Subject: New filament feeder for our print heads

Hello,

We build desktop 3D printers and sell spares for them. We need a new filament feeder: the unit in the print head that grips 1.75 mm filament (1.70 to 1.80), pushes it into the hot end and pulls it back. We will take 300,000 a year, and want to pay about 9 euros each, without the motor.

The motor stays. It is round, 36 mm, with two M3 ears 43.85 mm apart on a diagonal and a 16 mm boss, 1.5 mm high. Its 12-tooth pinion, module 0.5, has its teeth 4 to 9 mm in front of the motor's face. It gives 0.08 N·m at feeding speed.

The head's cheeks stand 38.4 mm apart. Three M3 screws go into the feeder, 6.3 mm in front of the motor's face: one on each side 9.5 mm below the motor's axis, and one more on one side 10.6 mm above it. The hot end's 2 mm inlet lies 17.7 mm in front of that face and 19 mm below the axis. Filament arrives from above in 4 mm PTFE tube.

There is 27 mm of depth in front of the motor's face, and 40 mm of height above its axis, whatever position the feeder is in. The head accelerates hard, so keep it under 60 g.

Hard filament needs 10 to 20 N all day, with short pushes of 40 N. Flexible filament needs 10 N. To load, the user opens the feeder with one finger, 20 N at most. It must stay open by itself, let 1.80 mm filament slide through, and never shake open in use. Count on 5,000 openings, in damp air at up to 50 °C.

A contract shop for small plastic and metal parts will make it. Their mould tools carry two side slides at most. Assembly is bench work, with no shimming or adjusting.

Regards,
Purchasing, printer division

---

**What the filament and the motor ask**

The worst push is 40 N. Kinked filament and sticky spools add to that, so I size the drive for 50 N. Hard filament must be bitten by teeth, and I aim for a pinch of about 70 N. Flexible filament must be squeezed further, but the wheels may not run into each other when the feeder is empty.

One toothed wheel against a plain roller is the cheapest grip, but all 50 N then goes through one row of bites. Two driven wheels halve it to 25 N each.

**Getting 50 N out of 0.08 N·m**

The wheels grip at a diameter of 13.66 mm, so 50 N needs 50 × 6.83 = 0.34 N·m. One 12-to-30 stage would ask 0.14 N·m of the motor, which is too much. A single stage of 6.25 to 1 needs 75 teeth, and measures 38.5 mm over the tips between cheeks 38.4 mm apart.

Two stages of 12 to 30 give the same 6.25 to 1 with 16 mm gears. The motor then supplies 0.055 N·m, or about 0.07 with a fifth lost. The first gear lies in the housing behind the wheels. Its steel pinion reaches forward to the fixed wheel's gear, which turns an equal gear on the moving wheel.

The fixed wheel's gear takes 0.34 N·m / 7.5 mm = 45 N on its teeth. At 4.5 mm width that is 45 / (4.5 × 0.5 × 0.36) = 56 MPa, high for plastic. Steel gears would carry it for life, but two more hobbed gears in every unit do not suit a 9 euro feeder. Daily feeding at 10 to 20 N gives 11 to 22 MPa, so I choose moulded PA6-GF30. The peak stays open. The first gear sees only about 20 N, friction included, and is acetal, which takes up little water. All the plastic gears have 0.1 mm of backlash for swelling.

**A pinch that follows the filament**

A spring straight behind the moving axle would have to give 70 N in about 8 mm of length. Instead the axle sits on a rigid rocker, with the spring twice as far from the pivot as the filament (14.9 against 7.6 mm). The spring has 11.3 mm of length and needs only half the force. At 11.8 N/mm it gives 28 N with the arm on its stop and 35 N on hard filament, so the pinch is about 70 N.

The pinch acts 10 mm in front of the middle of the arm's pivot bearing and tries to tip the arm. One 4 mm journal in a bronze bush 6 mm long sees some 20 MPa on each half (70 N × 10.1 mm / 3 mm / 12 mm²). Some makers allow no more at rest, so the bush's rating has to be confirmed.

When empty or on flexible filament, the arm's post meets a flat in the housing. The gap is then 1.24 mm, against 1.59 mm on hard filament. The flat is parallel to the filament, so a small error in the pivot's place along the filament does not change the gap.

**Opening with one finger**

Pushing the arm open by hand would occupy the hand that should feed filament. A separate lever with a cam lifts the arm's tail and stays where it is put. It swings 35 degrees; its knob is 21 mm from the pivot and moves 12.8 mm, while the spring stores 64 mJ, a mean of 5 N before friction. With the knob up, the lever reaches 33.7 mm above the motor's axis.

Opening moves the wheel 0.85 mm from its stop, to a gap of 2.09 mm. The wheel gears still overlap by about 0.25 mm, so they never need re-meshing. A ball plunger drops into a dimple at each end of the swing. Shut, a notch in the lever lies on a wall of the housing.

**One straight path for soft filament**

Inlet, wheel gap and outlet lie on one axis, and both bores are in the cover, so no joint between pieces can offset them. The inlet guide ends 4.6 mm before the wheels' centreline, and the outlet begins 5.3 mm after it, which leaves soft filament little length to buckle. A short PTFE tube leads into the hot end. It stands on a ring in the cover, so unloading cannot drag it into the wheels.

**Pieces and how they are made**

- **Housing and cover:** injection moulded in PA6-GF30, which pays at 300,000 a year. Each uses the two slides allowed: the housing for its side threads, the cover for its inlet and outlet. Both need draft and even walls.
- **Motor plate:** die-cast aluminium, 2 mm thick, with the first gear's pin cast on. A separate pin would have only 2 mm to grip in. Steel would add about 8 g (1.6 cm³ × 5.1 g/cm³). Pin and holes are machined in one set-up.
- **Lever, arm, axle bush and pinion:** metal injection moulded in 420 stainless steel. These are small and unround, or have teeth running up to a shoulder. Lever and pinion are hardened. The arm stays as sintered, so its milled journal keeps its size.
- **Drive wheels:** turned and hobbed from 16MnCr5, then case-hardened, ground and nickel plated. Nothing beside the toothed ring is higher than the tooth roots, so the hob runs clear.
- **Axle screws:** cold formed in 304 stainless steel, rolled and ground. The ground shoulder sets the wheel's float, so nobody shims it.
- **Gears:** the first is moulded over the pinion's lugs. The wheel gears are pressed on knurled hubs.
- **Pinch spring:** coiled from 0.8 mm wire. The outlet tube is cut from stock and countersunk.

Both wheels use the same wheel, gear and screw. Bought parts are five 4 × 8 × 3 bearings, one 3 × 6 × 2.5 bearing, the bronze bush, the ball plunger, three M3 inserts, and the inlet collet with its clip.

**Putting it together**

1. Press the wheel gears onto the wheels, then bond the bearings into the wheels and the pinion.
2. Fit bearing, collet, clip and tube to the cover.
3. Fit inserts, plunger, pivot bush and spring to the housing.
4. From the motor side, add the first gear, axle bush and lever. Hold the spring back through a slit in the front web, lay in the arm and grease the cam. Press the plate onto its pegs.
5. From the front, with the lever open, add the wheels and their screws with thread locker, then push on the cover.

The motor's two screws clamp the whole stack. Until then the cover's light spigots may let some covers sit loose. For spares sold without a motor, their crush ribs must be made larger.

**Check against the brief**

- **Width:** met, 38 mm between cheeks 38.4 mm apart.
- **Depth:** met in front of the motor's face, 24.1 mm of 27. The knob stands 0.9 mm behind that face, beside the motor. The buyer must confirm that there is room, or the knob must be shortened.
- **Height:** met, 33.7 mm of 40 with the lever open.
- **Mass:** met, about 50 g of 60.
- **Motor, side screws, inlet tube and hot end:** met. The ears are 43.85 mm apart, the side screws 6.3 mm and the filament 17.7 mm in front of the motor's face. The outlet tube ends 0.2 mm short of the hot end.
- **Motor torque:** met, about 0.07 N·m of 0.08 at 50 N.
- **Hard filament, 10 to 20 N:** not shown yet. The gear teeth see up to 22 MPa; what they stand damp, at 50 °C and over a whole life has to be worked out.
- **40 N pushes:** grip to be tested. The teeth then see 45 MPa, above the 35 to 40 MPa I expect them to stand for a million turns, so this is for short peaks only. I must ask the buyer how many a life holds; if the teeth can't stand them, the wheel gears must be steel.
- **Flexible filament, 10 N:** to be tested. I expect slip or buckling near 25 N.
- **1.80 mm sliding through:** to be tested. Play and flex take an estimated 0.14 mm of the 2.09 mm, and moulding scatter may leave only 1.85 mm.
- **One finger, 20 N:** to be tested. I estimate 9 N greased and 13 N dry.
- **Staying open, and shut under vibration:** to be tested. The ball sits 0.4 mm deep in its dimple, and play may take some of that.
- **5,000 openings:** to be tested. The spring snaps the lever shut, and its stop wall has least to spare when the feeder is empty.
- **Damp air at 50 °C:** to be tested. The pinch spring is plain steel and needs a coating, which isn't specified yet.
- **Two slides, no adjusting:** met. The arm's stop flat has only about 0.1 mm to spare on hard filament, so it is checked and trimmed once, on the tool's first shots.
- **Price:** not costed; quotes must be held against the 9 euros before tooling. Plastic gears, the cast-on pin and the shared wheel parts serve it.

design.py (build123d, millimetres) builds the pieces and their assembly, and ends with product, the parts list, where each made piece names the folder of its shop programs. Its other words: bodies: what moves as one, the first standing still; joins: how the copies of a body hold; joints: a tree, each at 0 in the pose drawn; holds_by: the pair that keeps a setting, or hand, or load; flexible: thin and springy; stops: copies that meet at the end of a range; couples: gears, screws, belts and cables; followers: pushed along until they touch; springs: their two ends; order: each copy with the way it comes from, and how far; show: about six seconds of the product at work; stands: false if it is held, hung or bolted down; mounted: what a wall, door or bench holds; comes_out: pulls right out; pushed: stays until it is moved on; part_of: the larger machine; yearly: how many are made in a year; spec: the ratings, loads, sizes and flows of such a product.

FILE: design.py
"""Geared dual-drive filament feeder of a direct-drive 3D printer; the lever is shut and the arm lies on its stop.

Pieces are drawn with Z toward the motor; Z = 0 is the seam between housing and cover.
Outlines are lists of (x, y, corner radius).
"""
from math import acos, cos, degrees, pi, radians, sin, sqrt, tan

from build123d import *


def polar(radius, angle):
    return Vector(radius, 0).rotate(Axis.Z, angle)


DRAFT = 1
WALL = 1.5
UP = (Align.CENTER, Align.CENTER, Align.MIN)
DOWN = (Align.CENTER, Align.CENTER, Align.MAX)

# Motor face: round NEMA 14 stepper with two ears and a 12-tooth pinion
MOTOR_PITCH, SCREW_HOLE = 43.85, 3.3
DIAGONAL = (135, -45)
SCREWS = [polar(MOTOR_PITCH / 2, a) for a in DIAGONAL]
PEGS = [polar(17, a) for a in DIAGONAL]
PEG_HOLE = 3.2
PEG_H = 1.7

# Motor plate
PLATE_R, OPENING = 18.2, 16.6
PLATE_T, CAST_DRAFT = 2, 4
EAR_R, EAR_FLANK = 3.5, 33
SLOT_R, SLOT_W, SLOT_KINK, SLOT_TAIL = 14.2, 2.5, 17, 3
SLOTS = [(135, -69), (135, 77), (-45, 86)]  # the ear that each starts at, and its angle from there
COLLAR_D, PIN_L = 5, 2.8

# Gears: 12 to 30 teeth twice, 6.25 to 1
MODULE, GEAR_TEETH, BACKLASH = 0.5, 30, 0.1
GULLET = 0.12  # the wheel gears' roots are rounded, and so much deeper than standard
PINION_TEETH, PINION_SHIFT, PINION_CENTRES = 12, 0.4, 10.7
HUB_D = 10
GATES, GATE_R, GATE_D, GATE_SINK_D = 3, 6, 0.6, 1.5
REDUCTION = polar(MODULE * (GEAR_TEETH + PINION_TEETH) / 2, 210)
WHEEL_X, CLOSING = 7.6, 0.3  # hard filament holds each wheel at WHEEL_X; empty or on TPU, the moving one closes onto its stop
WHEEL_Y = REDUCTION.Y + sqrt(PINION_CENTRES**2 - (WHEEL_X + REDUCTION.X) ** 2)
FIXED, MOVING = Vector(-WHEEL_X, WHEEL_Y), Vector(WHEEL_X - CLOSING, WHEEL_Y)
GEAR_TURN, PINION_TURN, FIXED_TURN, MOVING_TURN = 62, 5.6, -37.5, 187.5  # teeth in mesh

# Bearings (bore, outside, width): MR84 and MR63
BEARING, SMALL_BEARING = (4, 8, 3), (3, 6, 2.5)
SEAT_BORE = BEARING[1] + 0.02  # for retaining compound: a press fit would take the play out of so thin a bearing
JOURNAL_D = SMALL_BEARING[0] - 0.01
PRESS, BUSH_PRESS, LIGHT_PRESS = 0.08, 0.05, 0.03  # interference of plastic pieces and the pivot bush, of the axle bush, and of thin shells and knurls
RIB_D, CRUSH = 0.8, 0.2  # crush ribs, and the interference over them

# Levels
HOUSING_H, FLOOR, CORED, WEB = 8.6, 6.4, 4.4, 1.4
BLADE_Z, BLADE_T = FLOOR + 0.1, 2
GEAR_Z, GEAR_W = FLOOR - 0.2, 4
HUB_END, PINION_END, JOURNAL_Z, END_FLOAT = GEAR_Z - GEAR_W - 0.2, -4.9, -8.6, 0.3
WHEEL_Z, FILAMENT_Z = -0.4, -7.1
AXLE_Z = WHEEL_Z + END_FLOAT / 2  # the axle screws seat here; each wheel is drawn in the middle of its float
FLANGE_H, COVER_H = 7, 13.5

# Drive wheel and its axle screw
WHEEL_H, SPUR_W, STEP_D, STEP_W, RING_W, NOSE_D, HEAD_ROOM = 9.6, 4.5, 12, 0.6, 2.8, 11, 8.6
LAND_D, LAND_W = 7.2, 1.9  # both bearings seat on this land in the bore, and the front one lies under the groove
SEAT_L = 2 * BEARING[2] + LAND_W
GRIP_MODULE, GRIP_TEETH, GRIP_BACKLASH = 0.3, 45, 0.15
GRIP_D = GRIP_MODULE * (GRIP_TEETH + 2)
FILAMENT_D, BITE, GROOVE_R = 1.75, 0.08, 1  # the pinch presses the teeth of each groove so far into hard filament
LEAN = 0.05  # the pinch leans the wheels apart; the grooves are so much larger, to keep the post off its stop on hard filament
GROOVE_D = 2 * (WHEEL_X + BITE) + LEAN - FILAMENT_D
GROOVE_Z = FILAMENT_Z - WHEEL_Z
HEAD_D, HEAD_H, SEAT_D, SEAT_H, KEY, KEY_DEPTH = 7, 3.3, 5, 0.3, 2.5, 2
SHOULDER_D, SHOULDER_L, THREAD_D, THREAD_L = BEARING[0] - 0.01, SEAT_L + END_FLOAT, 3, 4  # the head never clamps the bearings
PITCH, TAP_DRILL, TAP_DEPTH = 0.5, 2.5, 5
LUGS, LUG_Z, LUG_H = 6, GEAR_Z - 2.8, 1.6
PINION_IN_GEAR = Location((0, 0, -GEAR_Z), PINION_TURN - GEAR_TURN)

# Spring arm, a rigid rocker: arch, wheel pad, hooked tail
ARM = [(-8.9, 11.2, 0.4), (-9, 12.5, 0.6), (-0.6, 15, 21), (9.9, 12.2, 1), (10.7, 0, 6), (7.2, -5.6, 1.5), (1.3, -4.8, 1.9),
       (1.9, -8, 1), (3, -8.9, 1), (2.9, -13, 1.8), (-0.2, -13.95, 0), (-0.5, -11.6, 0), (0.9, -11.6, 0.6), (0.9, -8.9, 0.8),
       (-0.3, -7.9, 0.8), (-1, -4, 2), (3.1, -3.4, 2.6), (3.8, -0.3, 6), (3.7, 5.6, 4), (1.5, 8.7, 1), (-1.6, 8.7, 2),
       (-4.6, 10.7, 4)]
TOE, TOE_D = Vector(-0.5, -12.8), 2.4  # the round end of the tail, which the cam pushes
ARM_Z, ARM_T = FLOOR + 0.4, 1.6  # the blade runs clear of the floor as it leans under the pinch
# The arm swings on one long journal, in a bronze bush in the housing; it floats between that bush and the plate
ARM_PIVOT, ARM_SWING, OVERRUN = Vector(9.2, 12.9), 6.4, 0.7
PIVOT_BUSH, JOURNAL_PLAY = (4, 7, 6), 0.03  # sintered bush ISO 2795: bore, outside, length
RELEASE = ARM_PIVOT + (MOVING - ARM_PIVOT).rotate(Axis.Z, ARM_SWING + OVERRUN) - MOVING
POST_D, POST_TAPER, ARM_RIB_W, ARM_RIB_Z = 4.8, 0.05, 4.2, PIVOT_BUSH[2] + 0.1
STOP_H = 2  # of the flats that stop the post
POST_D_AT_STOP = POST_D - 2 * POST_TAPER * (ARM_Z - STOP_H) / (ARM_Z - AXLE_Z)

# Axle bush of the fixed wheel; the lug on its flange lies against the housing's wall and keeps it from turning
BUSH_FLANGE_D, BUSH_GROOVE = 6.8, (4.6, 5.4, 0.5)
BUSH_LUG = [(-7.6, 3.2, 0), (-11.5, 3.2, 0.6), (-12.3, 8.5, 0.6), (-7.6, 8.5, 0)]
BUSH_D, BUSH_TAPER = 4.7, 0.03

# Pinch spring, between a lug under the arm's pad and the housing's side wall
# It presses with 28 N on the stop, 35 N on hard filament and 48 N open; the wheel gets twice that
SPRING_D, SPRING_WIRE, SPRING_COILS, SPRING_L, SPRING_FREE = 4.5, 0.8, 7, 11.3, 13.7
SPRING_AT, SPRING_Z, SPRING_LUG = Vector(6.2, -2), (WEB + FLOOR) / 2, (1.8, SPRING_D)
SPRING_WEB = (6.8, 11.8)  # the housing's web closes the channel's front between these places along X

# Lever
PIVOT, PIVOT_D, LEVER_HUB_R, LEVER_SWING = Vector(8, -11), 3, 2, 35
KNOB_D = 6
KNOB_H = 3
KNOB = polar(21, 215)
DETENT, DIMPLE_D = polar(11, 207), 1.8
BACK_EDGE = [Vector(-11.6, 3.1), Vector(-20.1, -6.2)]
OPEN_EDGE = [Vector(-2, -6.1), Vector(1.7, -1.9)]
# The spring snaps the lever shut: a notch in its back lands on a long wall of the housing, which ends short of the notch's side
STOP_NOTCH, STOP_GAP = [(-12.6, 3, 0), (-11.7, -5.1, 0.6), (-20.1, -3.6, 0)], 1
# The cam is a finger with a straight flank and a round nose, greased. Shut, it is clear of the arm's toe; it lifts the toe
# through the whole swing, at a pressure angle under 45 degrees; open, the toe lies just past the crest
CAM_R, CAM_WEDGE, PAST_CREST = 1.2, 34, 0.5
TOE_OPEN = ARM_PIVOT + (TOE - ARM_PIVOT).rotate(Axis.Z, ARM_SWING) - PIVOT
CAM_NOSE = (TOE_OPEN + TOE_OPEN.normalized() * (TOE_D / 2 + CAM_R)).rotate(Axis.Z, PAST_CREST - LEVER_SWING)
CAM_TIP = CAM_NOSE + polar(CAM_R / sin(radians(CAM_WEDGE / 2)), CAM_WEDGE / 2)
CAM_ROOT = CAM_TIP - polar(6.5, CAM_WEDGE)
CAM = [(0.1 - LEVER_HUB_R, 0, 0), (-1.7, -3.2, 1.8), (-5.4, -4.4, 3), (-9.6, -3.3, 1.3), (CAM_ROOT.X, CAM_ROOT.Y, 1.2),
       (CAM_TIP.X, CAM_TIP.Y, CAM_R), (-9.8, CAM_TIP.Y, 2)]
# Ball plunger GN 614
PLUNGER_D, PLUNGER_L, PLUNGER_COLLAR, BALL_D, BALL_STROKE = 3, 4, (3.5, 0.6), 2.4, 0.7
BALL_Z = BLADE_Z - sqrt(BALL_D**2 - DIMPLE_D**2) / 2
BALL_OUT = FLOOR + BALL_STROKE - BALL_Z - BALL_D / 2  # what is left of its stroke in a dimple

# Housing
SIDE, CORNER_R, CUT_BACK_R = 38, 3.5, 21
GEAR_ROOM_R, MOTOR_ROOM_R, HUB_ROOM_AT, HUB_ROOM_R = 8.4, 5, (8, -8), 5.7
PINION_ROOM_R = 4.2
ARM_ROOM = [(-11.1, 0, 0), (-12.45, 9, 1), (-9.2, 12.8, 2), (-0.6, 15.2, 21), (10.4, 12.9, 1), (12.4, 0, 6),
            (12.4, -6, 0), (-3, -10, 0)]
GEAR_WINDOW = [(-19.3, 1.6, 0), (-18, -3, 0.3), (-12, -3, 0), (-10, -11.1, 0), (-14, -15.5, 0), (-22, -10, 0)]
CORNER_POCKET = (15.1, 14.4, 4, 5.2)  # x, y, width, height
SIDE_POCKET = [(14.4, 4.6, 0.5), (16.2, 4.6, 0.5), (16, -5.6, 0.4), (13.3, -0.7, 0.5), (14.4, 2.6, 2)]
POCKET_DEPTH = 1.2
SIDE_NOTCH = [(20, -7.7, 0), (20, -6.3, 0), (17.8, -6.3, 0.3), (17.8, -3, 0.4), (16.6, -3, 0.4), (16.6, -7.7, 0.4)]
CORINGS = [
    [(-11.5, 17.5), (-11.5, 10), (-4.5, 9.6), (-2.8, 6), (-0.6, 6.5), (-0.6, 17.5)],
    [(0.6, 17.5), (0.6, 6.5), (3, 6), (4.2, 9.6), (4.2, 15), (6.8, 17.5)],
    [(14.2, 13), (17.5, 13), (17.5, 17.5), (11.6, 17.5), (14.2, 15)],
    [(17.5, 6), (12.6, 6), (11.6, 1.9), (17.5, 1.9)],
    [(0.8, -6.6), (4, -6.1), (11, -6.1), (17.5, -5.8), (17.5, -7.2), (11, -7.6), (6, -8), (4.4, -10.6), (-0.6, -11.2)],
    [(0.8, -12.4), (4.8, -11.9), (6.6, -14.2), (12, -14), (11.5, -17.5), (1.2, -17.5)],
    [(-8.2, -15), (-4.6, -13.8), (-4.6, -16.7)],
    [(-17.5, 6), (-11.8, 6), (-11.8, 4.2), (-15, 2.7), (-17.5, 0.2)],
]
INSERTS = [(-1, 9.5), (1, 9.5), (1, -10.6)]  # side and height of the M3 mounting threads
INSERT_D, INSERT_L, INSERT_HOLE_L, INSERT_Z = 4, 4, 5, HOUSING_H / 2
SPIGOT_D, SPIGOT_H, SPIGOT_FIT, SPIGOT_CRUSH = 5, 1.5, 0.02, 0.06  # a light fit, so that the cover comes off by hand
SPIGOT_TRAVEL = 0.5  # the socket far from the axles is a slot along the diagonal, for the mouldings' unlike shrinkage

# Cover, whose inlet and outlet take PTFE tube 4 x 2
DOME_R, DOME_AT = 18.4, (0.3, 0.3)  # set off toward the moving wheel
NOTCH_W, NOTCH_Y, NOTCH_Z = 10, -15.6, -2.2
TUBE_D, BORE_D, TUBE_L, INLET_END, OUTLET_Y = 4, 2, 7.2, -4.5, 18.8
GUIDE_GAP, GUIDE_Z = 4.6, -5.3
TUBE_MOUTH_D, TUBE_SHOULDER = 3, 1  # the outlet tube stands on a full ring of this bore and thickness
SOCKET_D, SOCKET_Z = HEAD_D + 0.1, WHEEL_Z - WHEEL_H - 0.4  # holds the head of the fixed wheel's axle screw
PRY_AT, PRY_NOTCH = [(-13.5, SIDE / 2), (13.5, -SIDE / 2)], (3, 1.8, 1.8)
COLLET_D, COLLET_L, NECK_D, NECK_L = 6.5, 5.5, 5.4, 1.4
BOSS_W, BOSS_Z, INLET_BOSS_Y, OUTLET_BOSS_Y = 6.6, -3.7, -2.5, OUTLET_Y - TUBE_L - TUBE_SHOULDER
FILAMENT_L = 36


def level(z):
    return Plane.XY.offset(z)


def rounded(corners):
    with BuildSketch() as sketch:
        with BuildLine():
            FilletPolyline([c[:2] for c in corners], radius=[c[2] for c in corners], close=True)
        make_face()
    face = sketch.face()
    return face if face.normal_at().Z > 0 else -face


def extrude_drafted(amount, neutral, mode=Mode.ADD, angle=DRAFT):
    """Extrudes the pending sketch, which keeps its size at the neutral level and narrows along the way."""
    for prism in extrude(amount=amount, mode=Mode.PRIVATE).solids():
        walls = prism.faces().filter_by(Plane.XY, reverse=True)
        add(prism.draft(walls, level(neutral), angle if amount > 0 else -angle), mode=mode)


def toothed(module, teeth, backlash, shift=0, gullet=0):
    """Spur gear outline, 20 degree involute, one tooth on +X. A gullet rounds each root, from so far above it to so far below."""
    pitch, alpha = module * teeth / 2, radians(20)
    base, root, tip = pitch * cos(alpha), pitch - (1.25 - shift) * module, pitch + (1 + shift) * module
    thickness = module * (pi / 2 + 2 * shift * tan(alpha)) - backlash

    def flank(radius, side, turn):
        roll = acos(min(1, base / radius))
        half = thickness / (2 * pitch) + tan(alpha) - alpha - tan(roll) + roll
        return polar(radius, turn + side * degrees(half))

    step, foot = 360 / teeth, root + gullet
    radii = (foot, (foot + tip) / 2, tip)
    with BuildSketch() as sketch:
        with BuildLine():
            for turn in (k * step for k in range(teeth)):
                ThreePointArc([flank(r, -1, turn) for r in radii])
                RadiusArc(flank(tip, -1, turn), flank(tip, 1, turn), -tip)
                ThreePointArc([flank(r, 1, turn) for r in reversed(radii)])
                ThreePointArc(flank(foot, 1, turn), polar(root - gullet, turn + step / 2), flank(foot, -1, turn + step))
        make_face()
    return sketch.face()


def ribbed(diameter, oversize, crush):
    """Section of a moulded peg, or of an undersize seat, with six crush ribs that keep it tight however it scatters."""
    way = 1 if crush > 0 else -1
    with BuildSketch() as sketch:
        Circle((diameter + oversize) / 2)
        with PolarLocations((diameter + crush - way * RIB_D) / 2, 6):
            Circle(RIB_D / 2, mode=Mode.ADD if way > 0 else Mode.SUBTRACT)
    return sketch.face()


def outline(inset=0):
    """Square of housing and cover, with one corner cut back."""
    half, corner = SIDE / 2 - inset, CORNER_R - inset
    return rounded([(half, half, corner), (-half, half, corner), (-half, -half, CUT_BACK_R - inset), (half, -half, corner)])


def make_motor_plate(stock=0):
    """stock: what the casting has on its pin; the small holes are not cast."""
    apex = MOTOR_PITCH / 2 + EAR_R / sin(radians(EAR_FLANK))
    foot = Vector(apex, 0) + polar(20, 180 - EAR_FLANK)
    with BuildPart() as plate:
        with BuildSketch(level(HOUSING_H)) as sketch:
            Circle(PLATE_R)
            with PolarLocations(0, 2, DIAGONAL[0]):
                add(rounded([(foot.X, -foot.Y, 0), (apex, 0, EAR_R), (foot.X, foot.Y, 0)]))
            fillet([v for v in sketch.vertices() if Vector(v).length < PLATE_R + 0.1], 2)
            Circle(OPENING / 2, mode=Mode.SUBTRACT)
            for ear, end in SLOTS:
                kink = SLOT_KINK * end / abs(end)
                bend = polar(SLOT_R, ear + kink)
                SlotArc(Edge.make_three_point_arc(bend, polar(SLOT_R, ear + end / 2), polar(SLOT_R, ear + end)), SLOT_W, mode=Mode.SUBTRACT)
                with Locations(bend + polar(SLOT_TAIL / 2, ear)):
                    SlotCenterToCenter(SLOT_TAIL, SLOT_W, rotation=ear, mode=Mode.SUBTRACT)
                fillet(sketch.vertices().sort_by_distance(polar(SLOT_R + SLOT_W / 2, ear + 1.2 * kink))[0], 0.5)
        extrude_drafted(PLATE_T, HOUSING_H, angle=CAST_DRAFT)
        chamfer(plate.edges().group_by(Axis.Z)[-1], 0.1)
        # Collar and pin for the reduction gear's bearing
        with BuildSketch(level(HOUSING_H)), Locations(REDUCTION):
            Circle(COLLAR_D / 2)
        extrude_drafted(GEAR_Z - stock - HOUSING_H, GEAR_Z, angle=CAST_DRAFT)
        with BuildSketch(level(GEAR_Z)), Locations(REDUCTION):
            Circle(SHOULDER_D / 2 + stock)
        extrude(amount=-PIN_L, taper=CAST_DRAFT / 2 if stock else 0)
        if not stock:
            chamfer(plate.edges().group_by(Axis.Z)[0], 0.2)
            for places, diameter in ((PEGS, PEG_HOLE), (SCREWS, SCREW_HOLE)):
                with Locations(level(HOUSING_H)), Locations(places):
                    Cylinder(diameter / 2, PLATE_T, align=UP, mode=Mode.SUBTRACT)
    return plate.part


def insert_seats():
    """Each mouth on a side face, with Z pointing out."""
    return [Plane((side * SIDE / 2, y, INSERT_Z), z_dir=(side, 0, 0)).location for side, y in INSERTS]


def housing_rooms():
    """What is sunk into the housing's floor from the motor side. A web at the front rings the axle bush and ties the housing together."""
    with BuildPart() as rooms:
        # Reduction gear, and the inner end of the pinch spring
        with BuildSketch(level(WEB)):
            with Locations(REDUCTION):
                Circle(GEAR_ROOM_R)
            add(rounded(GEAR_WINDOW))
            with Locations((FIXED + REDUCTION) / 2):
                Rectangle(PINION_CENTRES, 2.6, rotation=Vector(1, 0).get_angle(FIXED - REDUCTION))
            with Locations((2, SPRING_AT.Y)):
                Rectangle(SPRING_WEB[1] - 1.6, SPRING_D + 0.5, align=(Align.MIN, Align.CENTER))
            with Locations(SPRING_AT):
                RectangleRounded(5, SPRING_D + 1.3, 0.3)
        extrude_drafted(HOUSING_H - WEB, FLOOR, angle=-DRAFT)
        # Motor's pinion, and the axle bush
        with BuildSketch():
            Circle(MOTOR_ROOM_R)
        extrude_drafted(HOUSING_H, FLOOR, angle=-DRAFT)
        with Locations(level(AXLE_Z)), Locations(FIXED):
            Cone((BUSH_D - BUSH_PRESS) / 2, (BUSH_D - BUSH_PRESS) / 2 + BUSH_TAPER, FLOOR - AXLE_Z, align=UP)
        # Rib and post of the arm
        with BuildSketch(level(ARM_RIB_Z - 0.4)):
            for post in (MOVING, MOVING + RELEASE):
                SlotCenterPoint((post + ARM_PIVOT) / 2, post, ARM_RIB_W + 0.4)
        extrude_drafted(HOUSING_H - ARM_RIB_Z + 0.4, FLOOR, angle=-DRAFT)
        with BuildSketch(level(STOP_H)):
            SlotCenterPoint(MOVING + RELEASE / 2, MOVING, POST_D + 0.8)
        extrude_drafted(HOUSING_H - STOP_H, FLOOR, angle=-DRAFT)
        # The post's stops are flats parallel to the filament, with room at the sides, so the pivot's place does not alter the gap
        with BuildSketch():
            SlotCenterPoint(MOVING + RELEASE / 2, MOVING, POST_D + 0.5)
            with Locations(MOVING + RELEASE / 2):
                Rectangle(POST_D_AT_STOP + RELEASE.X, SIDE, mode=Mode.INTERSECT)
        extrude(amount=STOP_H)
    return rooms.part

def make_housing():
    with BuildPart() as housing:
        for height in (HOUSING_H - FLOOR, -FLOOR):
            with BuildSketch(level(FLOOR)):
                add(outline())
            extrude_drafted(height, FLOOR)
        with Locations(level(HOUSING_H)), Locations(PEGS):
            Cylinder((PEG_HOLE + PRESS) / 2, PEG_H, align=UP)
        chamfer(housing.edges().group_by(Axis.Z)[-1], 0.55)
        with BuildSketch(level(HOUSING_H)), Locations(PEGS):
            add(ribbed(PEG_HOLE, PRESS, CRUSH))
        extrude(amount=PEG_H - 0.6)
        # Recess for arm and lever; two of its walls are the lever's stops
        side, corner, end = [PIVOT + p[:2] for p in STOP_NOTCH]
        gap = (end - corner).normalized() * STOP_GAP
        opened = [PIVOT + p.rotate(Axis.Z, LEVER_SWING) for p in OPEN_EDGE]
        with BuildSketch(level(FLOOR)):
            add(rounded(ARM_ROOM))
            Polygon((0, 0), side + gap, corner + gap, end, (end.X, -SIDE), opened[0] * 3 - opened[1] * 2, opened[1], align=None)
            with Locations(HUB_ROOM_AT):
                Circle(HUB_ROOM_R)
        extrude(amount=HOUSING_H, mode=Mode.SUBTRACT)
        add(housing_rooms(), mode=Mode.SUBTRACT)
        # Openings in the web for the pinion, and for the finger that holds the spring back while the arm goes in
        with BuildSketch():
            with Locations(REDUCTION):
                Circle(PINION_ROOM_R)
            with Locations((SPRING_WEB[0], SPRING_AT.Y)):
                Rectangle(SPRING_WEB[0], 3, align=(Align.MAX, Align.CENTER))
        extrude(amount=WEB, mode=Mode.SUBTRACT)
        # Seat of the pivot bush
        with Locations(ARM_PIVOT):
            Cylinder((PIVOT_BUSH[1] - PRESS) / 2, PIVOT_BUSH[2], align=UP, mode=Mode.SUBTRACT)
        # Outer end of the spring's channel, roofed on the motor side
        with BuildSketch(), Locations((SPRING_WEB[1], SPRING_AT.Y)):
            Rectangle(SPRING_AT.X + SPRING_L - SPRING_WEB[1], SPRING_D + 0.4, align=(Align.MIN, Align.CENTER))
        extrude_drafted(FLOOR, SPRING_Z, Mode.SUBTRACT, DRAFT / 2)
        # Pockets and edge rebate on the motor side
        with BuildSketch(level(HOUSING_H)):
            with Locations(CORNER_POCKET[:2]):
                RectangleRounded(*CORNER_POCKET[2:], 1.2)
            add(rounded(SIDE_POCKET))
            add(rounded(SIDE_NOTCH))
        extrude(amount=-POCKET_DEPTH, mode=Mode.SUBTRACT)
        with Locations((SIDE / 2, SIDE_NOTCH[0][1], HOUSING_H)):
            Box(1.4, SIDE, 0.4, align=(Align.CENTER, Align.MIN, Align.MAX), mode=Mode.SUBTRACT)
        with BuildSketch():
            for pocket in CORINGS:
                add(rounded([(x, y, 0.6) for x, y in pocket]))
        extrude_drafted(CORED, 0, Mode.SUBTRACT)
        # Holes for motor screws and spigots, lever, plunger and inserts
        with Locations(SCREWS):
            Cylinder(SCREW_HOLE / 2, HOUSING_H, align=UP, mode=Mode.SUBTRACT)
            Cylinder(SPIGOT_D / 2, SPIGOT_H + 0.2, align=UP, mode=Mode.SUBTRACT)
            Cone(SPIGOT_D / 2 + 0.3, SPIGOT_D / 2, 0.3, align=UP, mode=Mode.SUBTRACT)
        with BuildSketch(), Locations(SCREWS[1]):
            SlotCenterToCenter(SPIGOT_TRAVEL, SPIGOT_D, rotation=DIAGONAL[1])
        extrude(amount=SPIGOT_H + 0.2, mode=Mode.SUBTRACT)
        with Locations(PIVOT):
            Cylinder(PIVOT_D / 2 + 0.1, FLOOR, align=UP, mode=Mode.SUBTRACT)
        with Locations(PIVOT + DETENT):
            Cylinder(PLUNGER_D / 2 - 0.5, FLOOR, align=UP, mode=Mode.SUBTRACT)
            with Locations(level(FLOOR)):
                Cylinder((PLUNGER_D - LIGHT_PRESS) / 2, PLUNGER_L + 0.2, align=DOWN, mode=Mode.SUBTRACT)
                Cylinder(PLUNGER_COLLAR[0] / 2 + 0.1, PLUNGER_COLLAR[1], align=DOWN, mode=Mode.SUBTRACT)
        with Locations(insert_seats()):
            Cylinder(INSERT_D / 2, INSERT_HOLE_L, align=DOWN, mode=Mode.SUBTRACT)
    return housing.part


def cover_block():
    """The cover's outside: flange, raised round face, outlet boss and the notch for the collet."""
    with BuildPart() as block:
        with BuildSketch():
            add(outline())
        extrude_drafted(-FLANGE_H, 0)
        with BuildSketch(level(-FLANGE_H)):
            with Locations(DOME_AT):
                Circle(DOME_R)
        extrude_drafted(FLANGE_H - COVER_H, -FLANGE_H)
        fillet(block.edges().group_by(Axis.Z)[0], 1.5)
        with BuildSketch(Plane.XZ.offset(-OUTLET_BOSS_Y)):
            with Locations((0, FILAMENT_Z)):
                Circle(BOSS_W / 2)
        extrude(amount=OUTLET_BOSS_Y - OUTLET_Y)
        with BuildSketch(level(NOTCH_Z)):
            with Locations((0, NOTCH_Y)):
                Rectangle(NOTCH_W, NOTCH_W, align=(Align.CENTER, Align.MAX))
        extrude_drafted(-COVER_H, NOTCH_Z, Mode.SUBTRACT, -DRAFT)
    return block.part


def filament_path(out=SIDE / 2):
    """The inlet and the outlet bore, each from outside the cover to the end of its guide."""
    collet, tube, bore = (COLLET_D - PRESS) / 2, TUBE_D / 2, BORE_D / 2
    seat, tube_end = NOTCH_Y + COLLET_L, OUTLET_Y - TUBE_L
    inlet = [(collet, -out), (collet, seat), (tube + 0.15, seat), (tube + 0.05, INLET_END), (bore + 0.1, INLET_END + 1),
             (bore, WHEEL_Y - GUIDE_GAP + 0.2)]
    outlet = [(TUBE_MOUTH_D / 2, OUTLET_BOSS_Y - 0.2), (TUBE_MOUTH_D / 2, tube_end), (tube - PRESS / 2, tube_end), (tube - PRESS / 2, out)]
    with BuildPart() as path:
        with BuildSketch(level(FILAMENT_Z)):
            for wall in (inlet, outlet):
                Polygon((0, wall[0][1]), *wall, (0, wall[-1][1]), align=None)
        revolve(axis=Axis((0, 0, FILAMENT_Z), (0, 1, 0)))
    return path.part


def make_cover():
    roof = WALL - COVER_H
    with BuildPart() as room:
        with BuildSketch():
            add(outline(WALL))
            for screw in SCREWS:
                with Locations(screw * 1.1):
                    RectangleRounded(10, 10, CORNER_R, mode=Mode.SUBTRACT)
        extrude_drafted(GUIDE_Z, 0)
        with BuildSketch(level(GUIDE_Z)):
            with Locations(DOME_AT):
                Circle(DOME_R - WALL)
        extrude_drafted(roof - GUIDE_Z, GUIDE_Z)
        # Filament guides, cut back to the grip rings; the top of the outlet's is cut back to the wheel gears
        inlet, outlet = (4.4, -SIDE, WHEEL_Y - GUIDE_GAP), (BOSS_W, OUTLET_BOSS_Y, SIDE)
        for guides, top, wheel_d in [((inlet, outlet), GUIDE_Z, GRIP_D + 0.8), ((outlet,), BOSS_Z, MODULE * (GEAR_TEETH + 2) + 0.6)]:
            with BuildSketch(level(roof)):
                for width, start, end in guides:
                    with Locations((0, (start + end) / 2)):
                        Rectangle(width, end - start)
                with Locations(FIXED, MOVING):
                    Circle(wheel_d / 2, mode=Mode.SUBTRACT)
            extrude_drafted(top - roof, FILAMENT_Z, Mode.SUBTRACT)
        # Bosses round the inlet tube, the collet and the notch
        for width, start, end, top in [(BOSS_W, -SIDE, INLET_BOSS_Y, BOSS_Z), (COLLET_D + 2.6, -SIDE, NOTCH_Y + COLLET_L + 1.2, NOTCH_Z),
                                       (NOTCH_W + 2 * WALL, -SIDE, NOTCH_Y + WALL, 0)]:
            with BuildSketch(level(roof)):
                with Locations((0, (start + end) / 2)):
                    RectangleRounded(width, end - start, 0.6)
            extrude_drafted(top - roof, roof, Mode.SUBTRACT)
        with Locations(level(roof)), Locations(REDUCTION):
            Cylinder(SMALL_BEARING[1] / 2 + WALL, JOURNAL_Z - roof, align=UP, mode=Mode.SUBTRACT)
        with Locations(level(roof)), Locations(FIXED):
            Cylinder(SOCKET_D / 2 + WALL, SOCKET_Z - roof, align=UP, mode=Mode.SUBTRACT)
            Cylinder(SOCKET_D / 2, SOCKET_Z - roof, align=UP)
        with Locations(level(SOCKET_Z)), Locations(FIXED):
            Cone(SOCKET_D / 2, SOCKET_D / 2 + 0.2, 0.2, align=DOWN)
    with BuildPart() as cover:
        add(cover_block())
        add(room.part, mode=Mode.SUBTRACT)
        # Seat of the pinion's small bearing, and spigots round the motor screws
        with BuildSketch(level(JOURNAL_Z)), Locations(REDUCTION):
            add(ribbed(SMALL_BEARING[1], -LIGHT_PRESS, -CRUSH))
        extrude(amount=-SMALL_BEARING[2], mode=Mode.SUBTRACT)
        with Locations(level(JOURNAL_Z)), Locations(REDUCTION):
            Cylinder(SMALL_BEARING[1] / 2 - 0.6, SMALL_BEARING[2] + 0.3, align=DOWN, mode=Mode.SUBTRACT)
        with BuildSketch(), Locations(SCREWS):
            add(ribbed(SPIGOT_D, SPIGOT_FIT, SPIGOT_CRUSH), rotation=DIAGONAL[1] + 90)  # two ribs bear on the flats of the housing's slot
        extrude(amount=SPIGOT_H)
        with Locations(SCREWS):
            Cylinder(SCREW_HOLE / 2, 2 * COVER_H, mode=Mode.SUBTRACT)
        with Locations(PRY_AT):
            Box(*PRY_NOTCH, mode=Mode.SUBTRACT)
        # Pip on the inlet guide, and notch in the edge of the tube's boss
        with Locations((0, -0.6, GUIDE_Z)):
            Cylinder(0.45, 0.6, align=UP)
        with Locations((0, INLET_BOSS_Y, BOSS_Z)):
            Box(1, 1.4, 0.8, mode=Mode.SUBTRACT)
        add(filament_path(), mode=Mode.SUBTRACT)
    return cover.part


def make_spring_arm(stock=0):
    """stock: what is milled off the journal of the moulded piece, whose hole is not yet tapped."""
    with BuildPart() as arm:
        with BuildSketch(level(ARM_Z)):
            add(rounded(ARM))
            with Locations(TOE):
                Circle(TOE_D / 2)
            rib = SlotCenterPoint((MOVING + ARM_PIVOT) / 2, MOVING, ARM_RIB_W)
        extrude(amount=ARM_T)
        with BuildSketch(level(ARM_Z)):  # a rib from post to pivot keeps the wheel upright
            add(rib)
        extrude(amount=ARM_RIB_Z - ARM_Z)
        with BuildSketch(level(ARM_Z)), Locations(SPRING_AT):  # seat of the pinch spring, with a lead-in
            RectangleRounded(*SPRING_LUG, 0.3, align=(Align.MAX, Align.CENTER))
        extrude_drafted(SPRING_Z - SPRING_D / 2 - ARM_Z, SPRING_Z, angle=0.5)
        chamfer(arm.edges().group_by(Axis.Z)[0], 0.25)
        with Locations(level(ARM_RIB_Z)), Locations(ARM_PIVOT):
            Cylinder((PIVOT_BUSH[0] - JOURNAL_PLAY) / 2 + stock, PIVOT_BUSH[2], align=DOWN)
        chamfer(arm.edges().group_by(Axis.Z)[0], 0.15 + stock)
        with Locations(level(AXLE_Z)), Locations(MOVING):  # post of the moving wheel
            Cone(POST_D / 2 - POST_TAPER, POST_D / 2, ARM_Z - AXLE_Z, align=UP)
            Cylinder((TAP_DRILL if stock else THREAD_D) / 2, TAP_DEPTH, align=UP, mode=Mode.SUBTRACT)
            Cylinder(TAP_DRILL / 2, TAP_DEPTH + 1, align=UP, mode=Mode.SUBTRACT)
    return arm.part


def make_axle_bush(cored=False):
    """Takes the fixed wheel's screw; its flange is clamped between the housing's floor and the plate. cored: before it is tapped."""
    with BuildPart() as bush:
        with BuildSketch(level(FLOOR)):
            add(rounded(BUSH_LUG))
            with Locations(FIXED):
                Circle(BUSH_FLANGE_D / 2)
        extrude(amount=HOUSING_H - FLOOR)
        with BuildSketch(level(HOUSING_H)), Locations(FIXED):
            Circle(BUSH_GROOVE[1] / 2)
            Circle(BUSH_GROOVE[0] / 2, mode=Mode.SUBTRACT)
        extrude(amount=-BUSH_GROOVE[2], mode=Mode.SUBTRACT)
        with Locations(level(AXLE_Z)), Locations(FIXED):
            Cone(BUSH_D / 2, BUSH_D / 2 + BUSH_TAPER, FLOOR - AXLE_Z, align=UP)
            chamfer(bush.edges().group_by(Axis.Z)[0], 0.1)
            Cylinder((TAP_DRILL if cored else THREAD_D) / 2, TAP_DEPTH, align=UP, mode=Mode.SUBTRACT)
            Cylinder(TAP_DRILL / 2, HOUSING_H - AXLE_Z, align=UP, mode=Mode.SUBTRACT)
    return bush.part


def make_lever():
    (x0, y0, _), (x1, y1, _) = BACK_EDGE
    (x2, y2, _), (x3, y3, _) = OPEN_EDGE
    with BuildPart() as lever:
        with BuildSketch(level(BLADE_Z)):
            add(rounded([*CAM, (x0, y0, 1), (x1, y1, 9), (KNOB.X - KNOB_D / 2, KNOB.Y, 0), (KNOB.X + KNOB_D / 2, KNOB.Y, 0),
                         (-14, -8.1, 1.5), (-10.8, -6.9, 4), (x2, y2, 2), (x3, y3, 0.5), (x3, 0, 0)]))
            Circle(LEVER_HUB_R)
            add(rounded(STOP_NOTCH), mode=Mode.SUBTRACT)
        extrude(amount=BLADE_T)
        with Locations(level(BLADE_Z + BLADE_T / 2)), Locations(KNOB):
            Cylinder(KNOB_D / 2, BLADE_T)
        with Locations(level(BLADE_Z + BLADE_T)), Locations(KNOB):
            knob = Cone(KNOB_D / 2, KNOB_D / 2 - 0.05, KNOB_H, align=UP)
        mirror(knob, level(BLADE_Z + BLADE_T / 2))
        ends = lever.edges().group_by(Axis.Z)
        chamfer(ends[0] + ends[-1], 0.85)
        with Locations(level(BLADE_Z)):
            Cone(PIVOT_D / 2 - 0.04, PIVOT_D / 2, FLOOR - 0.2, align=DOWN)
            with Locations(DETENT, DETENT.rotate(Axis.Z, -LEVER_SWING)):
                Cylinder(DIMPLE_D / 2, 0.6, align=UP, mode=Mode.SUBTRACT)
    return lever.part


def make_pinion(stock=0):
    """stock: what is ground off the bearing seat and the journal."""
    with BuildPart() as pinion:
        with Locations(level(GEAR_Z)):
            Cylinder(HUB_D / 2, GEAR_Z - HUB_END, align=DOWN)
            Cylinder(SEAT_BORE / 2 - stock, BEARING[2], align=DOWN, mode=Mode.SUBTRACT)
            Cylinder(BEARING[1] / 2 - 0.6, BEARING[2] + 0.3, align=DOWN, mode=Mode.SUBTRACT)
        chamfer(pinion.edges().group_by(Axis.Z)[-1].sort_by(SortBy.RADIUS)[0], 0.3)
        with BuildSketch(level(LUG_Z)):  # lugs that key the reduction gear
            with PolarLocations(HUB_D / 2, LUGS):
                Circle(0.7)
            Circle(HUB_D / 2 - 0.3, mode=Mode.SUBTRACT)
        extrude(amount=LUG_H)
        with BuildSketch(level(HUB_END)):
            add(toothed(MODULE, PINION_TEETH, 0.03, PINION_SHIFT))
        extrude_drafted(PINION_END - HUB_END, HUB_END, angle=0.25)
        with Locations(level(JOURNAL_Z + END_FLOAT)):
            Cone(2, 2.1, PINION_END - JOURNAL_Z - END_FLOAT, align=UP)
            Cylinder(JOURNAL_D / 2 + stock, SMALL_BEARING[2], align=DOWN)
        chamfer(pinion.edges().group_by(Axis.Z)[0], 0.3)
    return pinion.part


def gear_disc(width, gullet=0):
    """A moulded gear without its bore, with three sunk gates in the face at Z = 0."""
    with BuildPart() as disc:
        with BuildSketch():
            add(toothed(MODULE, GEAR_TEETH, BACKLASH, gullet=gullet))
        extrude(amount=-width)
        with PolarLocations(GATE_R, GATES):
            Cone(GATE_SINK_D / 2 - 0.15, GATE_SINK_D / 2, 0.4, align=DOWN, mode=Mode.SUBTRACT)
            Cylinder(GATE_D / 2, 0.4, align=DOWN)
    return disc.part


def make_reduction_gear():
    with BuildPart() as gear:
        add(gear_disc(GEAR_W))
        add(PINION_IN_GEAR * make_pinion(), mode=Mode.SUBTRACT)
        Cylinder(HUB_D / 2 - 0.3, GEAR_W, align=DOWN, mode=Mode.SUBTRACT)
    return gear.part


def make_wheel_gear():
    """A light fit, which spares the thin rim: the hub's knurl cuts its own splines in the bore."""
    bore = (HUB_D - LIGHT_PRESS) / 2
    with BuildPart() as gear:
        add(gear_disc(SPUR_W, GULLET))
        with Locations(level(-SPUR_W)):
            Cylinder(bore, SPUR_W, align=UP, mode=Mode.SUBTRACT)
            Cone(bore + 0.3, bore, 0.3, align=UP, mode=Mode.SUBTRACT)
    return gear.part


def make_drive_wheel():
    """Knurled hub for the wheel gear, a grip ring with a toothed groove, and a bearing seat from each end."""
    ring_start, seat, land = -SPUR_W - STEP_W, SEAT_BORE / 2, -BEARING[2]
    ring_end = ring_start - RING_W
    with BuildPart() as wheel:
        with BuildSketch(Plane.XZ) as section:
            Polygon((seat, 0), (HUB_D / 2, 0), (HUB_D / 2, -SPUR_W), (STEP_D / 2, -SPUR_W), (STEP_D / 2, ring_start),
                    (GRIP_D / 2, ring_start), (GRIP_D / 2, ring_end), (NOSE_D / 2, ring_end), (NOSE_D / 2, -WHEEL_H),
                    (HEAD_ROOM / 2, -WHEEL_H), (HEAD_ROOM / 2, -SEAT_L - 0.3), (seat, -SEAT_L), (seat, land - LAND_W),
                    (LAND_D / 2, land - LAND_W), (LAND_D / 2, land), (seat, land), align=None)
            chamfer(section.vertices().group_by(Axis.Y)[-1], 0.2)
            with Locations((GROOVE_D / 2 + GROOVE_R, GROOVE_Z)):
                Circle(GROOVE_R, mode=Mode.SUBTRACT)
        revolve(axis=Axis.Z)
        with BuildSketch(level(ring_start)):
            Circle(GRIP_D)
            add(toothed(GRIP_MODULE, GRIP_TEETH, GRIP_BACKLASH), mode=Mode.SUBTRACT)
        extrude(amount=-RING_W, mode=Mode.SUBTRACT)
    return wheel.part


def make_axle_screw():
    """Z = 0 is the shoulder's end; the thread points to +Z."""
    with BuildPart() as screw:
        with Locations(level(-SHOULDER_L - HEAD_H)):
            Cylinder(HEAD_D / 2, HEAD_H - SEAT_H, align=UP)
            chamfer(screw.edges().filter_by(GeomType.CIRCLE), 0.3)
            Cylinder(SEAT_D / 2, HEAD_H, align=UP)
        Cylinder(SHOULDER_D / 2, SHOULDER_L, align=DOWN)
        Cylinder(THREAD_D / 2 - 0.15, PITCH, align=UP)  # run-out of the rolled thread
        with Locations(level(THREAD_L)):
            Cylinder(THREAD_D / 2, THREAD_L - PITCH, align=DOWN)
        chamfer(screw.edges().group_by(Axis.Z)[-1], 0.4)
        with BuildSketch(level(-SHOULDER_L - HEAD_H)):
            RegularPolygon(KEY / 2, 6, major_radius=False)
        extrude(amount=KEY_DEPTH, mode=Mode.SUBTRACT)
    return screw.part


def sleeve(bore, outside, length):
    with BuildPart() as ring:
        Cylinder(outside / 2, length, align=DOWN)
        Cylinder(bore / 2, length, align=DOWN, mode=Mode.SUBTRACT)
    return ring.part

def make_outlet_tube():
    """It stands on the cover's shoulder, close to the wheels, and its countersunk entry is the funnel that the filament's tip meets."""
    with BuildPart() as tube:
        add(sleeve(BORE_D, TUBE_D, TUBE_L))
        chamfer(tube.edges().group_by(Axis.Z)[0].sort_by(SortBy.RADIUS)[0], (TUBE_MOUTH_D - BORE_D) / 2)
    return tube.part


def make_pinch_spring():
    """The room that its coils take up, as fitted."""
    with BuildPart() as spring:
        Cylinder(SPRING_D / 2, SPRING_L, align=UP)
        Cylinder(SPRING_D / 2 - SPRING_WIRE, SPRING_L, align=UP, mode=Mode.SUBTRACT)
    return spring.part


# Bought parts
def make_inner_ring(bore, outside, width):
    return sleeve(bore, bore + 1, width)


def make_outer_ring(bore, outside, width):
    with BuildPart() as ring:
        add(sleeve(bore + 1.1, outside, width))
        with Locations(level(0), level(-width)):  # sunk shields
            Cylinder(outside / 2 - 0.5, 0.8, mode=Mode.SUBTRACT)
    return ring.part


def make_insert():
    return sleeve(THREAD_D, INSERT_D, INSERT_L)


def make_plunger():
    with BuildPart() as body:
        Cylinder(PLUNGER_D / 2, PLUNGER_L, align=DOWN)
        Cylinder(PLUNGER_COLLAR[0] / 2, PLUNGER_COLLAR[1], align=DOWN)
        Cylinder(BALL_D / 2 + 0.03, PLUNGER_L - 1, align=DOWN, mode=Mode.SUBTRACT)
    return body.part


def make_plunger_ball():
    with BuildPart() as ball:
        Sphere(BALL_D / 2)
    return ball.part


def make_collet():
    with BuildPart() as collet:
        add(sleeve(TUBE_D, COLLET_D, COLLET_L))
        with Locations(level(NECK_L)):
            add(sleeve(TUBE_D, NECK_D, NECK_L))
        with Locations(level(NECK_L + 1.2)):
            add(sleeve(TUBE_D + 0.2, COLLET_D + 1, 1.2))
    return collet.part


def make_collet_clip():
    with BuildPart() as clip:
        with BuildSketch():
            Circle(4.2)
            Circle(NECK_D / 2, mode=Mode.SUBTRACT)
            Rectangle(NECK_D, NECK_D - 0.7, align=(Align.MIN, Align.CENTER), mode=Mode.SUBTRACT)
        extrude(amount=NECK_L - 0.2)
    return clip.part


def make_filament():
    """A length of the consumable that is fed, loaded up to the outlet."""
    with BuildPart() as filament:
        Cylinder(FILAMENT_D / 2, FILAMENT_L)
    return filament.part


BODY = Location((0, 0, KNOB_D / 2 - (PIVOT + KNOB).Y), (90, 0, 0))


def place(point=Vector(), z=0, turn=0):
    return BODY * Pos(point.X, point.Y, z) * Rot(0, 0, turn)


def on_path(y, way):
    """On the filament's axis, with Z along it and X toward the motor."""
    return BODY * Plane((0, y, FILAMENT_Z), x_dir=(0, 0, 1), z_dir=(0, way, 0)).location


def at(point, z=0):
    return list(place(point, z).position)


if __name__ == "__main__":
    wheel, wheel_gear, screw, insert = make_drive_wheel(), make_wheel_gear(), make_axle_screw(), make_insert()
    inner, outer = make_inner_ring(*BEARING), make_outer_ring(*BEARING)
    wheels = [place(FIXED, WHEEL_Z, FIXED_TURN), place(MOVING, WHEEL_Z, MOVING_TURN)]
    bearings = [w * Pos(0, 0, -k * (BEARING[2] + LAND_W)) for w in wheels for k in (0, 1)] + [place(REDUCTION, GEAR_Z)]
    assembly = Compound(children=[
        place() * make_housing(),  # Housing-1
        place() * make_motor_plate(),  # Motor plate-1
        place() * make_cover(),  # Cover-1
        place() * make_spring_arm(),  # Spring arm-1
        place() * make_axle_bush(),  # Axle bush-1
        place(ARM_PIVOT, PIVOT_BUSH[2]) * sleeve(*PIVOT_BUSH),  # Pivot bush-1
        place(SPRING_AT, SPRING_Z) * Rot(0, 90, 0) * make_pinch_spring(),  # Pinch spring-1
        place(PIVOT) * make_lever(),  # Lever-1
        place(REDUCTION, 0, PINION_TURN) * make_pinion(),  # Pinion-1
        place(REDUCTION, GEAR_Z, GEAR_TURN) * make_reduction_gear(),  # Reduction gear-1
        *[w * wheel for w in wheels],  # Drive wheel
        *[w * wheel_gear for w in wheels],  # Wheel gear
        *[w * Pos(0, 0, AXLE_Z - WHEEL_Z) * screw for w in wheels],  # Axle screw
        *[b * inner for b in bearings],  # Bearing inner ring
        *[b * outer for b in bearings],  # Bearing outer ring
        place(REDUCTION, JOURNAL_Z) * make_inner_ring(*SMALL_BEARING),  # Small bearing inner ring-1
        place(REDUCTION, JOURNAL_Z) * make_outer_ring(*SMALL_BEARING),  # Small bearing outer ring-1
        place(PIVOT + DETENT, FLOOR) * make_plunger(),  # Plunger-1
        place(PIVOT + DETENT, BALL_Z) * make_plunger_ball(),  # Plunger ball-1
        *[BODY * seat * Pos(0, 0, -0.1) * insert for seat in insert_seats()],  # Insert
        on_path(NOTCH_Y, -1) * make_collet(),  # Collet-1
        on_path(NOTCH_Y - 0.1, -1) * make_collet_clip(),  # Collet clip-1
        on_path(OUTLET_Y, 1) * make_outlet_tube(),  # Outlet tube-1
        on_path(0, 1) * make_filament(),  # Filament-1
    ])

FEED, PINCH = 50, 70  # newtons along and across hard filament
MOTOR_SIDE, FRONT = [0, -1, 0], [0, 1, 0]
PLUNGER = "spring ball plunger GN 614, 3 x 4 with collar, 1.8 to 3.5 N"
STEEL = {"material": "bearing steel 100Cr6", "finish": "steel"}


def rings(*numbers):
    return [f"Bearing {ring} ring-{n}" for n in numbers for ring in ("inner", "outer")]


def thread(male, point, start, end):
    return [{"male": male, "d": THREAD_D, "pitch": PITCH, "from": [point.X, point.Y, start], "to": [point.X, point.Y, end]}]


def wheel_group(n):
    return {"group": f"wheel {n}", "steps": [
        {"put": [f"Drive wheel-{n}"]},
        {"put": [f"Wheel gear-{n}"], "from": MOTOR_SIDE, "travel": 8},
        {"put": rings(2 * n), "from": FRONT, "travel": 8},
        {"put": rings(2 * n - 1), "from": MOTOR_SIDE, "travel": 8}]}


product = {
    "name": "Dual-drive filament feeder",
    "yearly": 300000,
    "part_of": "3D printer",
    "stands": False,
    "mounted": ["Housing-1"],
    "pieces": {
        "Housing": {"folder": "housing", "material": "PA6-GF30", "finish": "black plastic"},
        "Cover": {"folder": "cover", "material": "PA6-GF30", "finish": "black plastic"},
        "Motor plate": {"folder": "motor_plate", "material": "aluminium A380", "finish": "aluminium"},
        "Spring arm": {"folder": "spring_arm", "material": "stainless steel 420", "finish": "stainless steel",
                       "threads": thread(False, MOVING, AXLE_Z, AXLE_Z + TAP_DEPTH)},
        "Axle bush": {"folder": "axle_bush", "material": "stainless steel 420", "finish": "stainless steel",
                      "threads": thread(False, FIXED, AXLE_Z, AXLE_Z + TAP_DEPTH)},
        "Pinch spring": {"folder": "pinch_spring", "material": "spring steel", "finish": "steel"},
        "Lever": {"folder": "lever", "material": "stainless steel 420", "finish": "stainless steel"},
        "Pinion": {"folder": "pinion", "material": "stainless steel 420", "finish": "stainless steel"},
        "Reduction gear": {"folder": "reduction_gear", "material": "acetal (POM)", "finish": "black plastic"},
        "Drive wheel": {"folder": "drive_wheel", "material": "case-hardening steel 16MnCr5", "finish": "nickel"},
        "Wheel gear": {"folder": "wheel_gear", "material": "PA6-GF30", "finish": "black plastic"},
        "Axle screw": {"folder": "axle_screw", "material": "stainless steel 304", "finish": "stainless steel",
                       "threads": thread(True, Vector(), PITCH, THREAD_L)},
        "Outlet tube": {"folder": "outlet_tube", "material": "PTFE", "finish": "white plastic"},
        "Bearing inner ring": {"bought": "ball bearing MR84ZZ 4 x 8 x 3", **STEEL},
        "Bearing outer ring": {"bought": "ball bearing MR84ZZ 4 x 8 x 3", **STEEL},
        "Small bearing inner ring": {"bought": "ball bearing MR63ZZ 3 x 6 x 2.5", **STEEL},
        "Small bearing outer ring": {"bought": "ball bearing MR63ZZ 3 x 6 x 2.5", **STEEL},
        "Pivot bush": {"bought": "oil-filled sintered bronze bush ISO 2795, 4 x 7 x 6", "material": "sintered bronze", "finish": "bronze"},
        "Plunger": {"bought": PLUNGER, "material": "stainless steel 303", "finish": "stainless steel"},
        "Plunger ball": {"bought": PLUNGER, "material": "stainless steel 420", "finish": "stainless steel"},
        "Insert": {"bought": "INSERT M3x4"},
        "Collet": {"bought": "push-in collet cartridge for 4 mm tube", "material": "acetal (POM)", "finish": "white plastic"},
        "Collet clip": {"bought": "collet locking clip for 4 mm tube", "material": "acetal (POM)", "finish": "black plastic", "flexible": True},
        # The user's filament. This soft kind is squeezed until the arm meets its stop; hard kinds lift the wheel by CLOSING + LEAN
        "Filament": {"bought": "TPU filament 1.75 mm", "material": "TPU", "finish": "dark grey plastic"},
    },
    "bodies": {
        "frame": ["Housing-1"],
        "lever": ["Lever-1"],
        "arm": ["Spring arm-1", "Axle screw-2", "Bearing inner ring-3", "Bearing inner ring-4"],
        "ball": ["Plunger ball-1"],
        "reduction": ["Pinion-1", "Reduction gear-1", "Bearing outer ring-5", "Small bearing inner ring-1"],
        "fixed wheel": ["Drive wheel-1", "Wheel gear-1", "Bearing outer ring-1", "Bearing outer ring-2"],
        "moving wheel": ["Drive wheel-2", "Wheel gear-2", "Bearing outer ring-3", "Bearing outer ring-4"],
        "filament": ["Filament-1"],
    },
    "joins": [
        # Pegs and spigots locate plate and cover and keep them on; in the printer the motor's two screws clamp them
        ["Motor plate-1", "Housing-1", "press"], ["Cover-1", "Housing-1", "press"],
        ["Plunger-1", "Housing-1", "press"],  # a light fit: it stands on its collar, and the lever keeps it in
        ["Axle bush-1", "Housing-1", "press"], ["Pivot bush-1", "Housing-1", "press"],
        *[[f"Insert-{n}", "Housing-1", "press"] for n in (1, 2, 3)],  # knurled, and set hot
        ["Axle screw-1", "Axle bush-1", "glue"], ["Axle screw-2", "Spring arm-1", "glue"],  # thread locker
        ["Reduction gear-1", "Pinion-1", "overmould"], ["Bearing outer ring-5", "Pinion-1", "glue"],
        *[[f"Wheel gear-{n}", f"Drive wheel-{n}", "press"] for n in (1, 2)],
        *[[f"Bearing outer ring-{n}", f"Drive wheel-{(n + 1) // 2}", "glue"] for n in (1, 2, 3, 4)],
        ["Small bearing outer ring-1", "Cover-1", "press"], ["Collet clip-1", "Collet-1", "snap"],
        ["Collet-1", "Cover-1", "press"],  # barbs on the cartridge hold it
        ["Outlet tube-1", "Cover-1", "press"],  # pushed onto its shoulder by hand; the printer's hot end keeps it there
    ],
    "joints": [
        {"name": "lever", "type": "hinge", "on": "frame", "moves": "lever", "at": at(PIVOT, BLADE_Z), "axis": MOTOR_SIDE,
         "range": [0, LEVER_SWING], "holds_by": ["Plunger ball-1", "Lever-1"]},
        {"name": "pinch", "type": "hinge", "on": "frame", "moves": "arm", "at": at(ARM_PIVOT, BLADE_Z), "axis": MOTOR_SIDE,
         "range": [0, ARM_SWING + OVERRUN]},
        {"name": "detent", "type": "slide", "on": "frame", "moves": "ball", "at": at(PIVOT + DETENT, FLOOR), "axis": MOTOR_SIDE,
         "range": [BALL_OUT - BALL_STROKE, BALL_OUT]},
        # The printer's motor turns the reduction gear
        {"name": "drive", "type": "hinge", "on": "frame", "moves": "reduction", "at": at(REDUCTION), "axis": MOTOR_SIDE},
        {"name": "fixed wheel", "type": "hinge", "on": "frame", "moves": "fixed wheel", "at": at(FIXED, -3), "axis": MOTOR_SIDE},
        {"name": "moving wheel", "type": "hinge", "on": "arm", "moves": "moving wheel", "at": at(MOVING, -3), "axis": MOTOR_SIDE},
        # The feed is endless both ways; the range is that of the drawn length
        {"name": "feed", "type": "slide", "on": "frame", "moves": "filament", "at": at(Vector(0, WHEEL_Y), FILAMENT_Z), "axis": [0, 0, 1],
         "range": [-12, 40], "comes_out": True},
    ],
    "stops": [{"joint": "lever", "at": a, "between": ["Lever-1", "Housing-1"]} for a in (0, LEVER_SWING)]
    + [{"joint": "pinch", "at": a, "between": ["Spring arm-1", "Housing-1"]} for a in (0, ARM_SWING + OVERRUN)],
    "couples": [
        {"follows": "fixed wheel", "drive": "drive", "ratio": -PINION_TEETH / GEAR_TEETH, "between": ["Wheel gear-1", "Pinion-1"]},
        {"follows": "feed", "drive": "fixed wheel", "ratio": pi * GROOVE_D / 360, "between": ["Filament-1", "Drive wheel-1"], "friction": True},
    ],
    "springs": [{"copy": "Pinch spring-1", "from": ["frame", at(SPRING_AT + (SPRING_L, 0), SPRING_Z)], "to": ["arm", at(SPRING_AT, SPRING_Z)]}],
    "followers": [{"joint": "pinch", "between": ["Spring arm-1", "Lever-1"], "toward": -1},
                  {"joint": "detent", "between": ["Plunger ball-1", "Lever-1"], "toward": 1},
                  # Driven 1 to 1 by the fixed wheel's teeth, round which it also rolls as the arm swings
                  {"joint": "moving wheel", "between": ["Wheel gear-2", "Wheel gear-1"], "pushed": True}],
    "order": [
        {"group": "reduction", "steps": [
            {"put": ["Pinion-1"]},
            {"put": ["Reduction gear-1"], "from": FRONT, "travel": 18},  # it is moulded in place round the pinion
            {"put": rings(5), "from": MOTOR_SIDE, "travel": 6}]},
        wheel_group(1), wheel_group(2),
        {"group": "cover", "steps": [
            {"put": ["Cover-1"]},
            {"put": ["Small bearing inner ring-1", "Small bearing outer ring-1"], "from": MOTOR_SIDE, "travel": 16},
            {"put": ["Collet-1"], "from": [0, 0, -1], "travel": 12},
            {"put": ["Collet clip-1"], "from": FRONT, "travel": 12},
            {"put": ["Outlet tube-1"], "from": [0, 0, 1], "travel": 8}]},
        {"put": ["Housing-1"]},
        {"put": ["Insert-1"], "from": [-1, 0, 0], "travel": 8},
        {"put": ["Insert-2", "Insert-3"], "from": [1, 0, 0], "travel": 8},
        {"put": ["Plunger-1", "Plunger ball-1"], "from": MOTOR_SIDE, "travel": 10},
        {"put": ["Pivot bush-1"], "from": FRONT, "travel": 8},
        {"put": ["Pinch spring-1"], "path": [[-8.2, 0, 0], [0, -10, 0]]},
        {"put": ["@reduction"], "from": MOTOR_SIDE, "travel": 22},
        {"put": ["Axle bush-1"], "from": MOTOR_SIDE, "travel": 12},
        {"put": ["Lever-1"], "from": MOTOR_SIDE, "travel": 12},
        {"put": ["Spring arm-1"], "from": MOTOR_SIDE, "travel": 12},  # cam and spur teeth are greased
        {"put": ["Motor plate-1"], "from": MOTOR_SIDE, "travel": 12},
        {"put": ["@wheel 1"], "from": FRONT, "travel": 14},
        {"put": ["@wheel 2"], "from": FRONT, "travel": 14},  # the lever is open for this and for the filament
        {"put": ["Axle screw-1", "Axle screw-2"], "from": FRONT, "travel": 18},
        {"put": ["@cover"], "from": FRONT, "travel": 16},
        {"put": ["Filament-1"], "from": [0, 0, -1], "travel": 46},
    ],
    "spec": {
        "size": [SIDE, None, None], "grams": 50,
        "mates": [["Motor plate-1", f"PCD {MOTOR_PITCH}"], *[[f"Insert-{n}", "M3"] for n in (1, 2, 3)]],
        "work": [{"drive": "lever", "by": "finger", "out": "pinch", "travel": ARM_SWING}],
        "loads": [{"joint": "lever", "newtons": 20}, {"joint": "drive", "newton_metres": 0.15},
                  {"on": "Drive wheel-1", "newtons": PINCH, "way": [-1, 0, 0], "at": at(FIXED, FILAMENT_Z)},
                  {"on": "Drive wheel-2", "newtons": PINCH, "way": [1, 0, 0], "at": at(MOVING, FILAMENT_Z)},
                  *[{"on": f"Drive wheel-{n}", "newtons": FEED / 2, "way": [0, 0, -1]} for n in (1, 2)]],
    },
    "show": [{"move": {"lever": LEVER_SWING}, "seconds": 1}, {"move": {"lever": 0}, "seconds": 1},
             {"move": {"drive": -430}, "seconds": 3, "steady": True}, {"move": {"drive": 0}, "seconds": 1.5}],
}
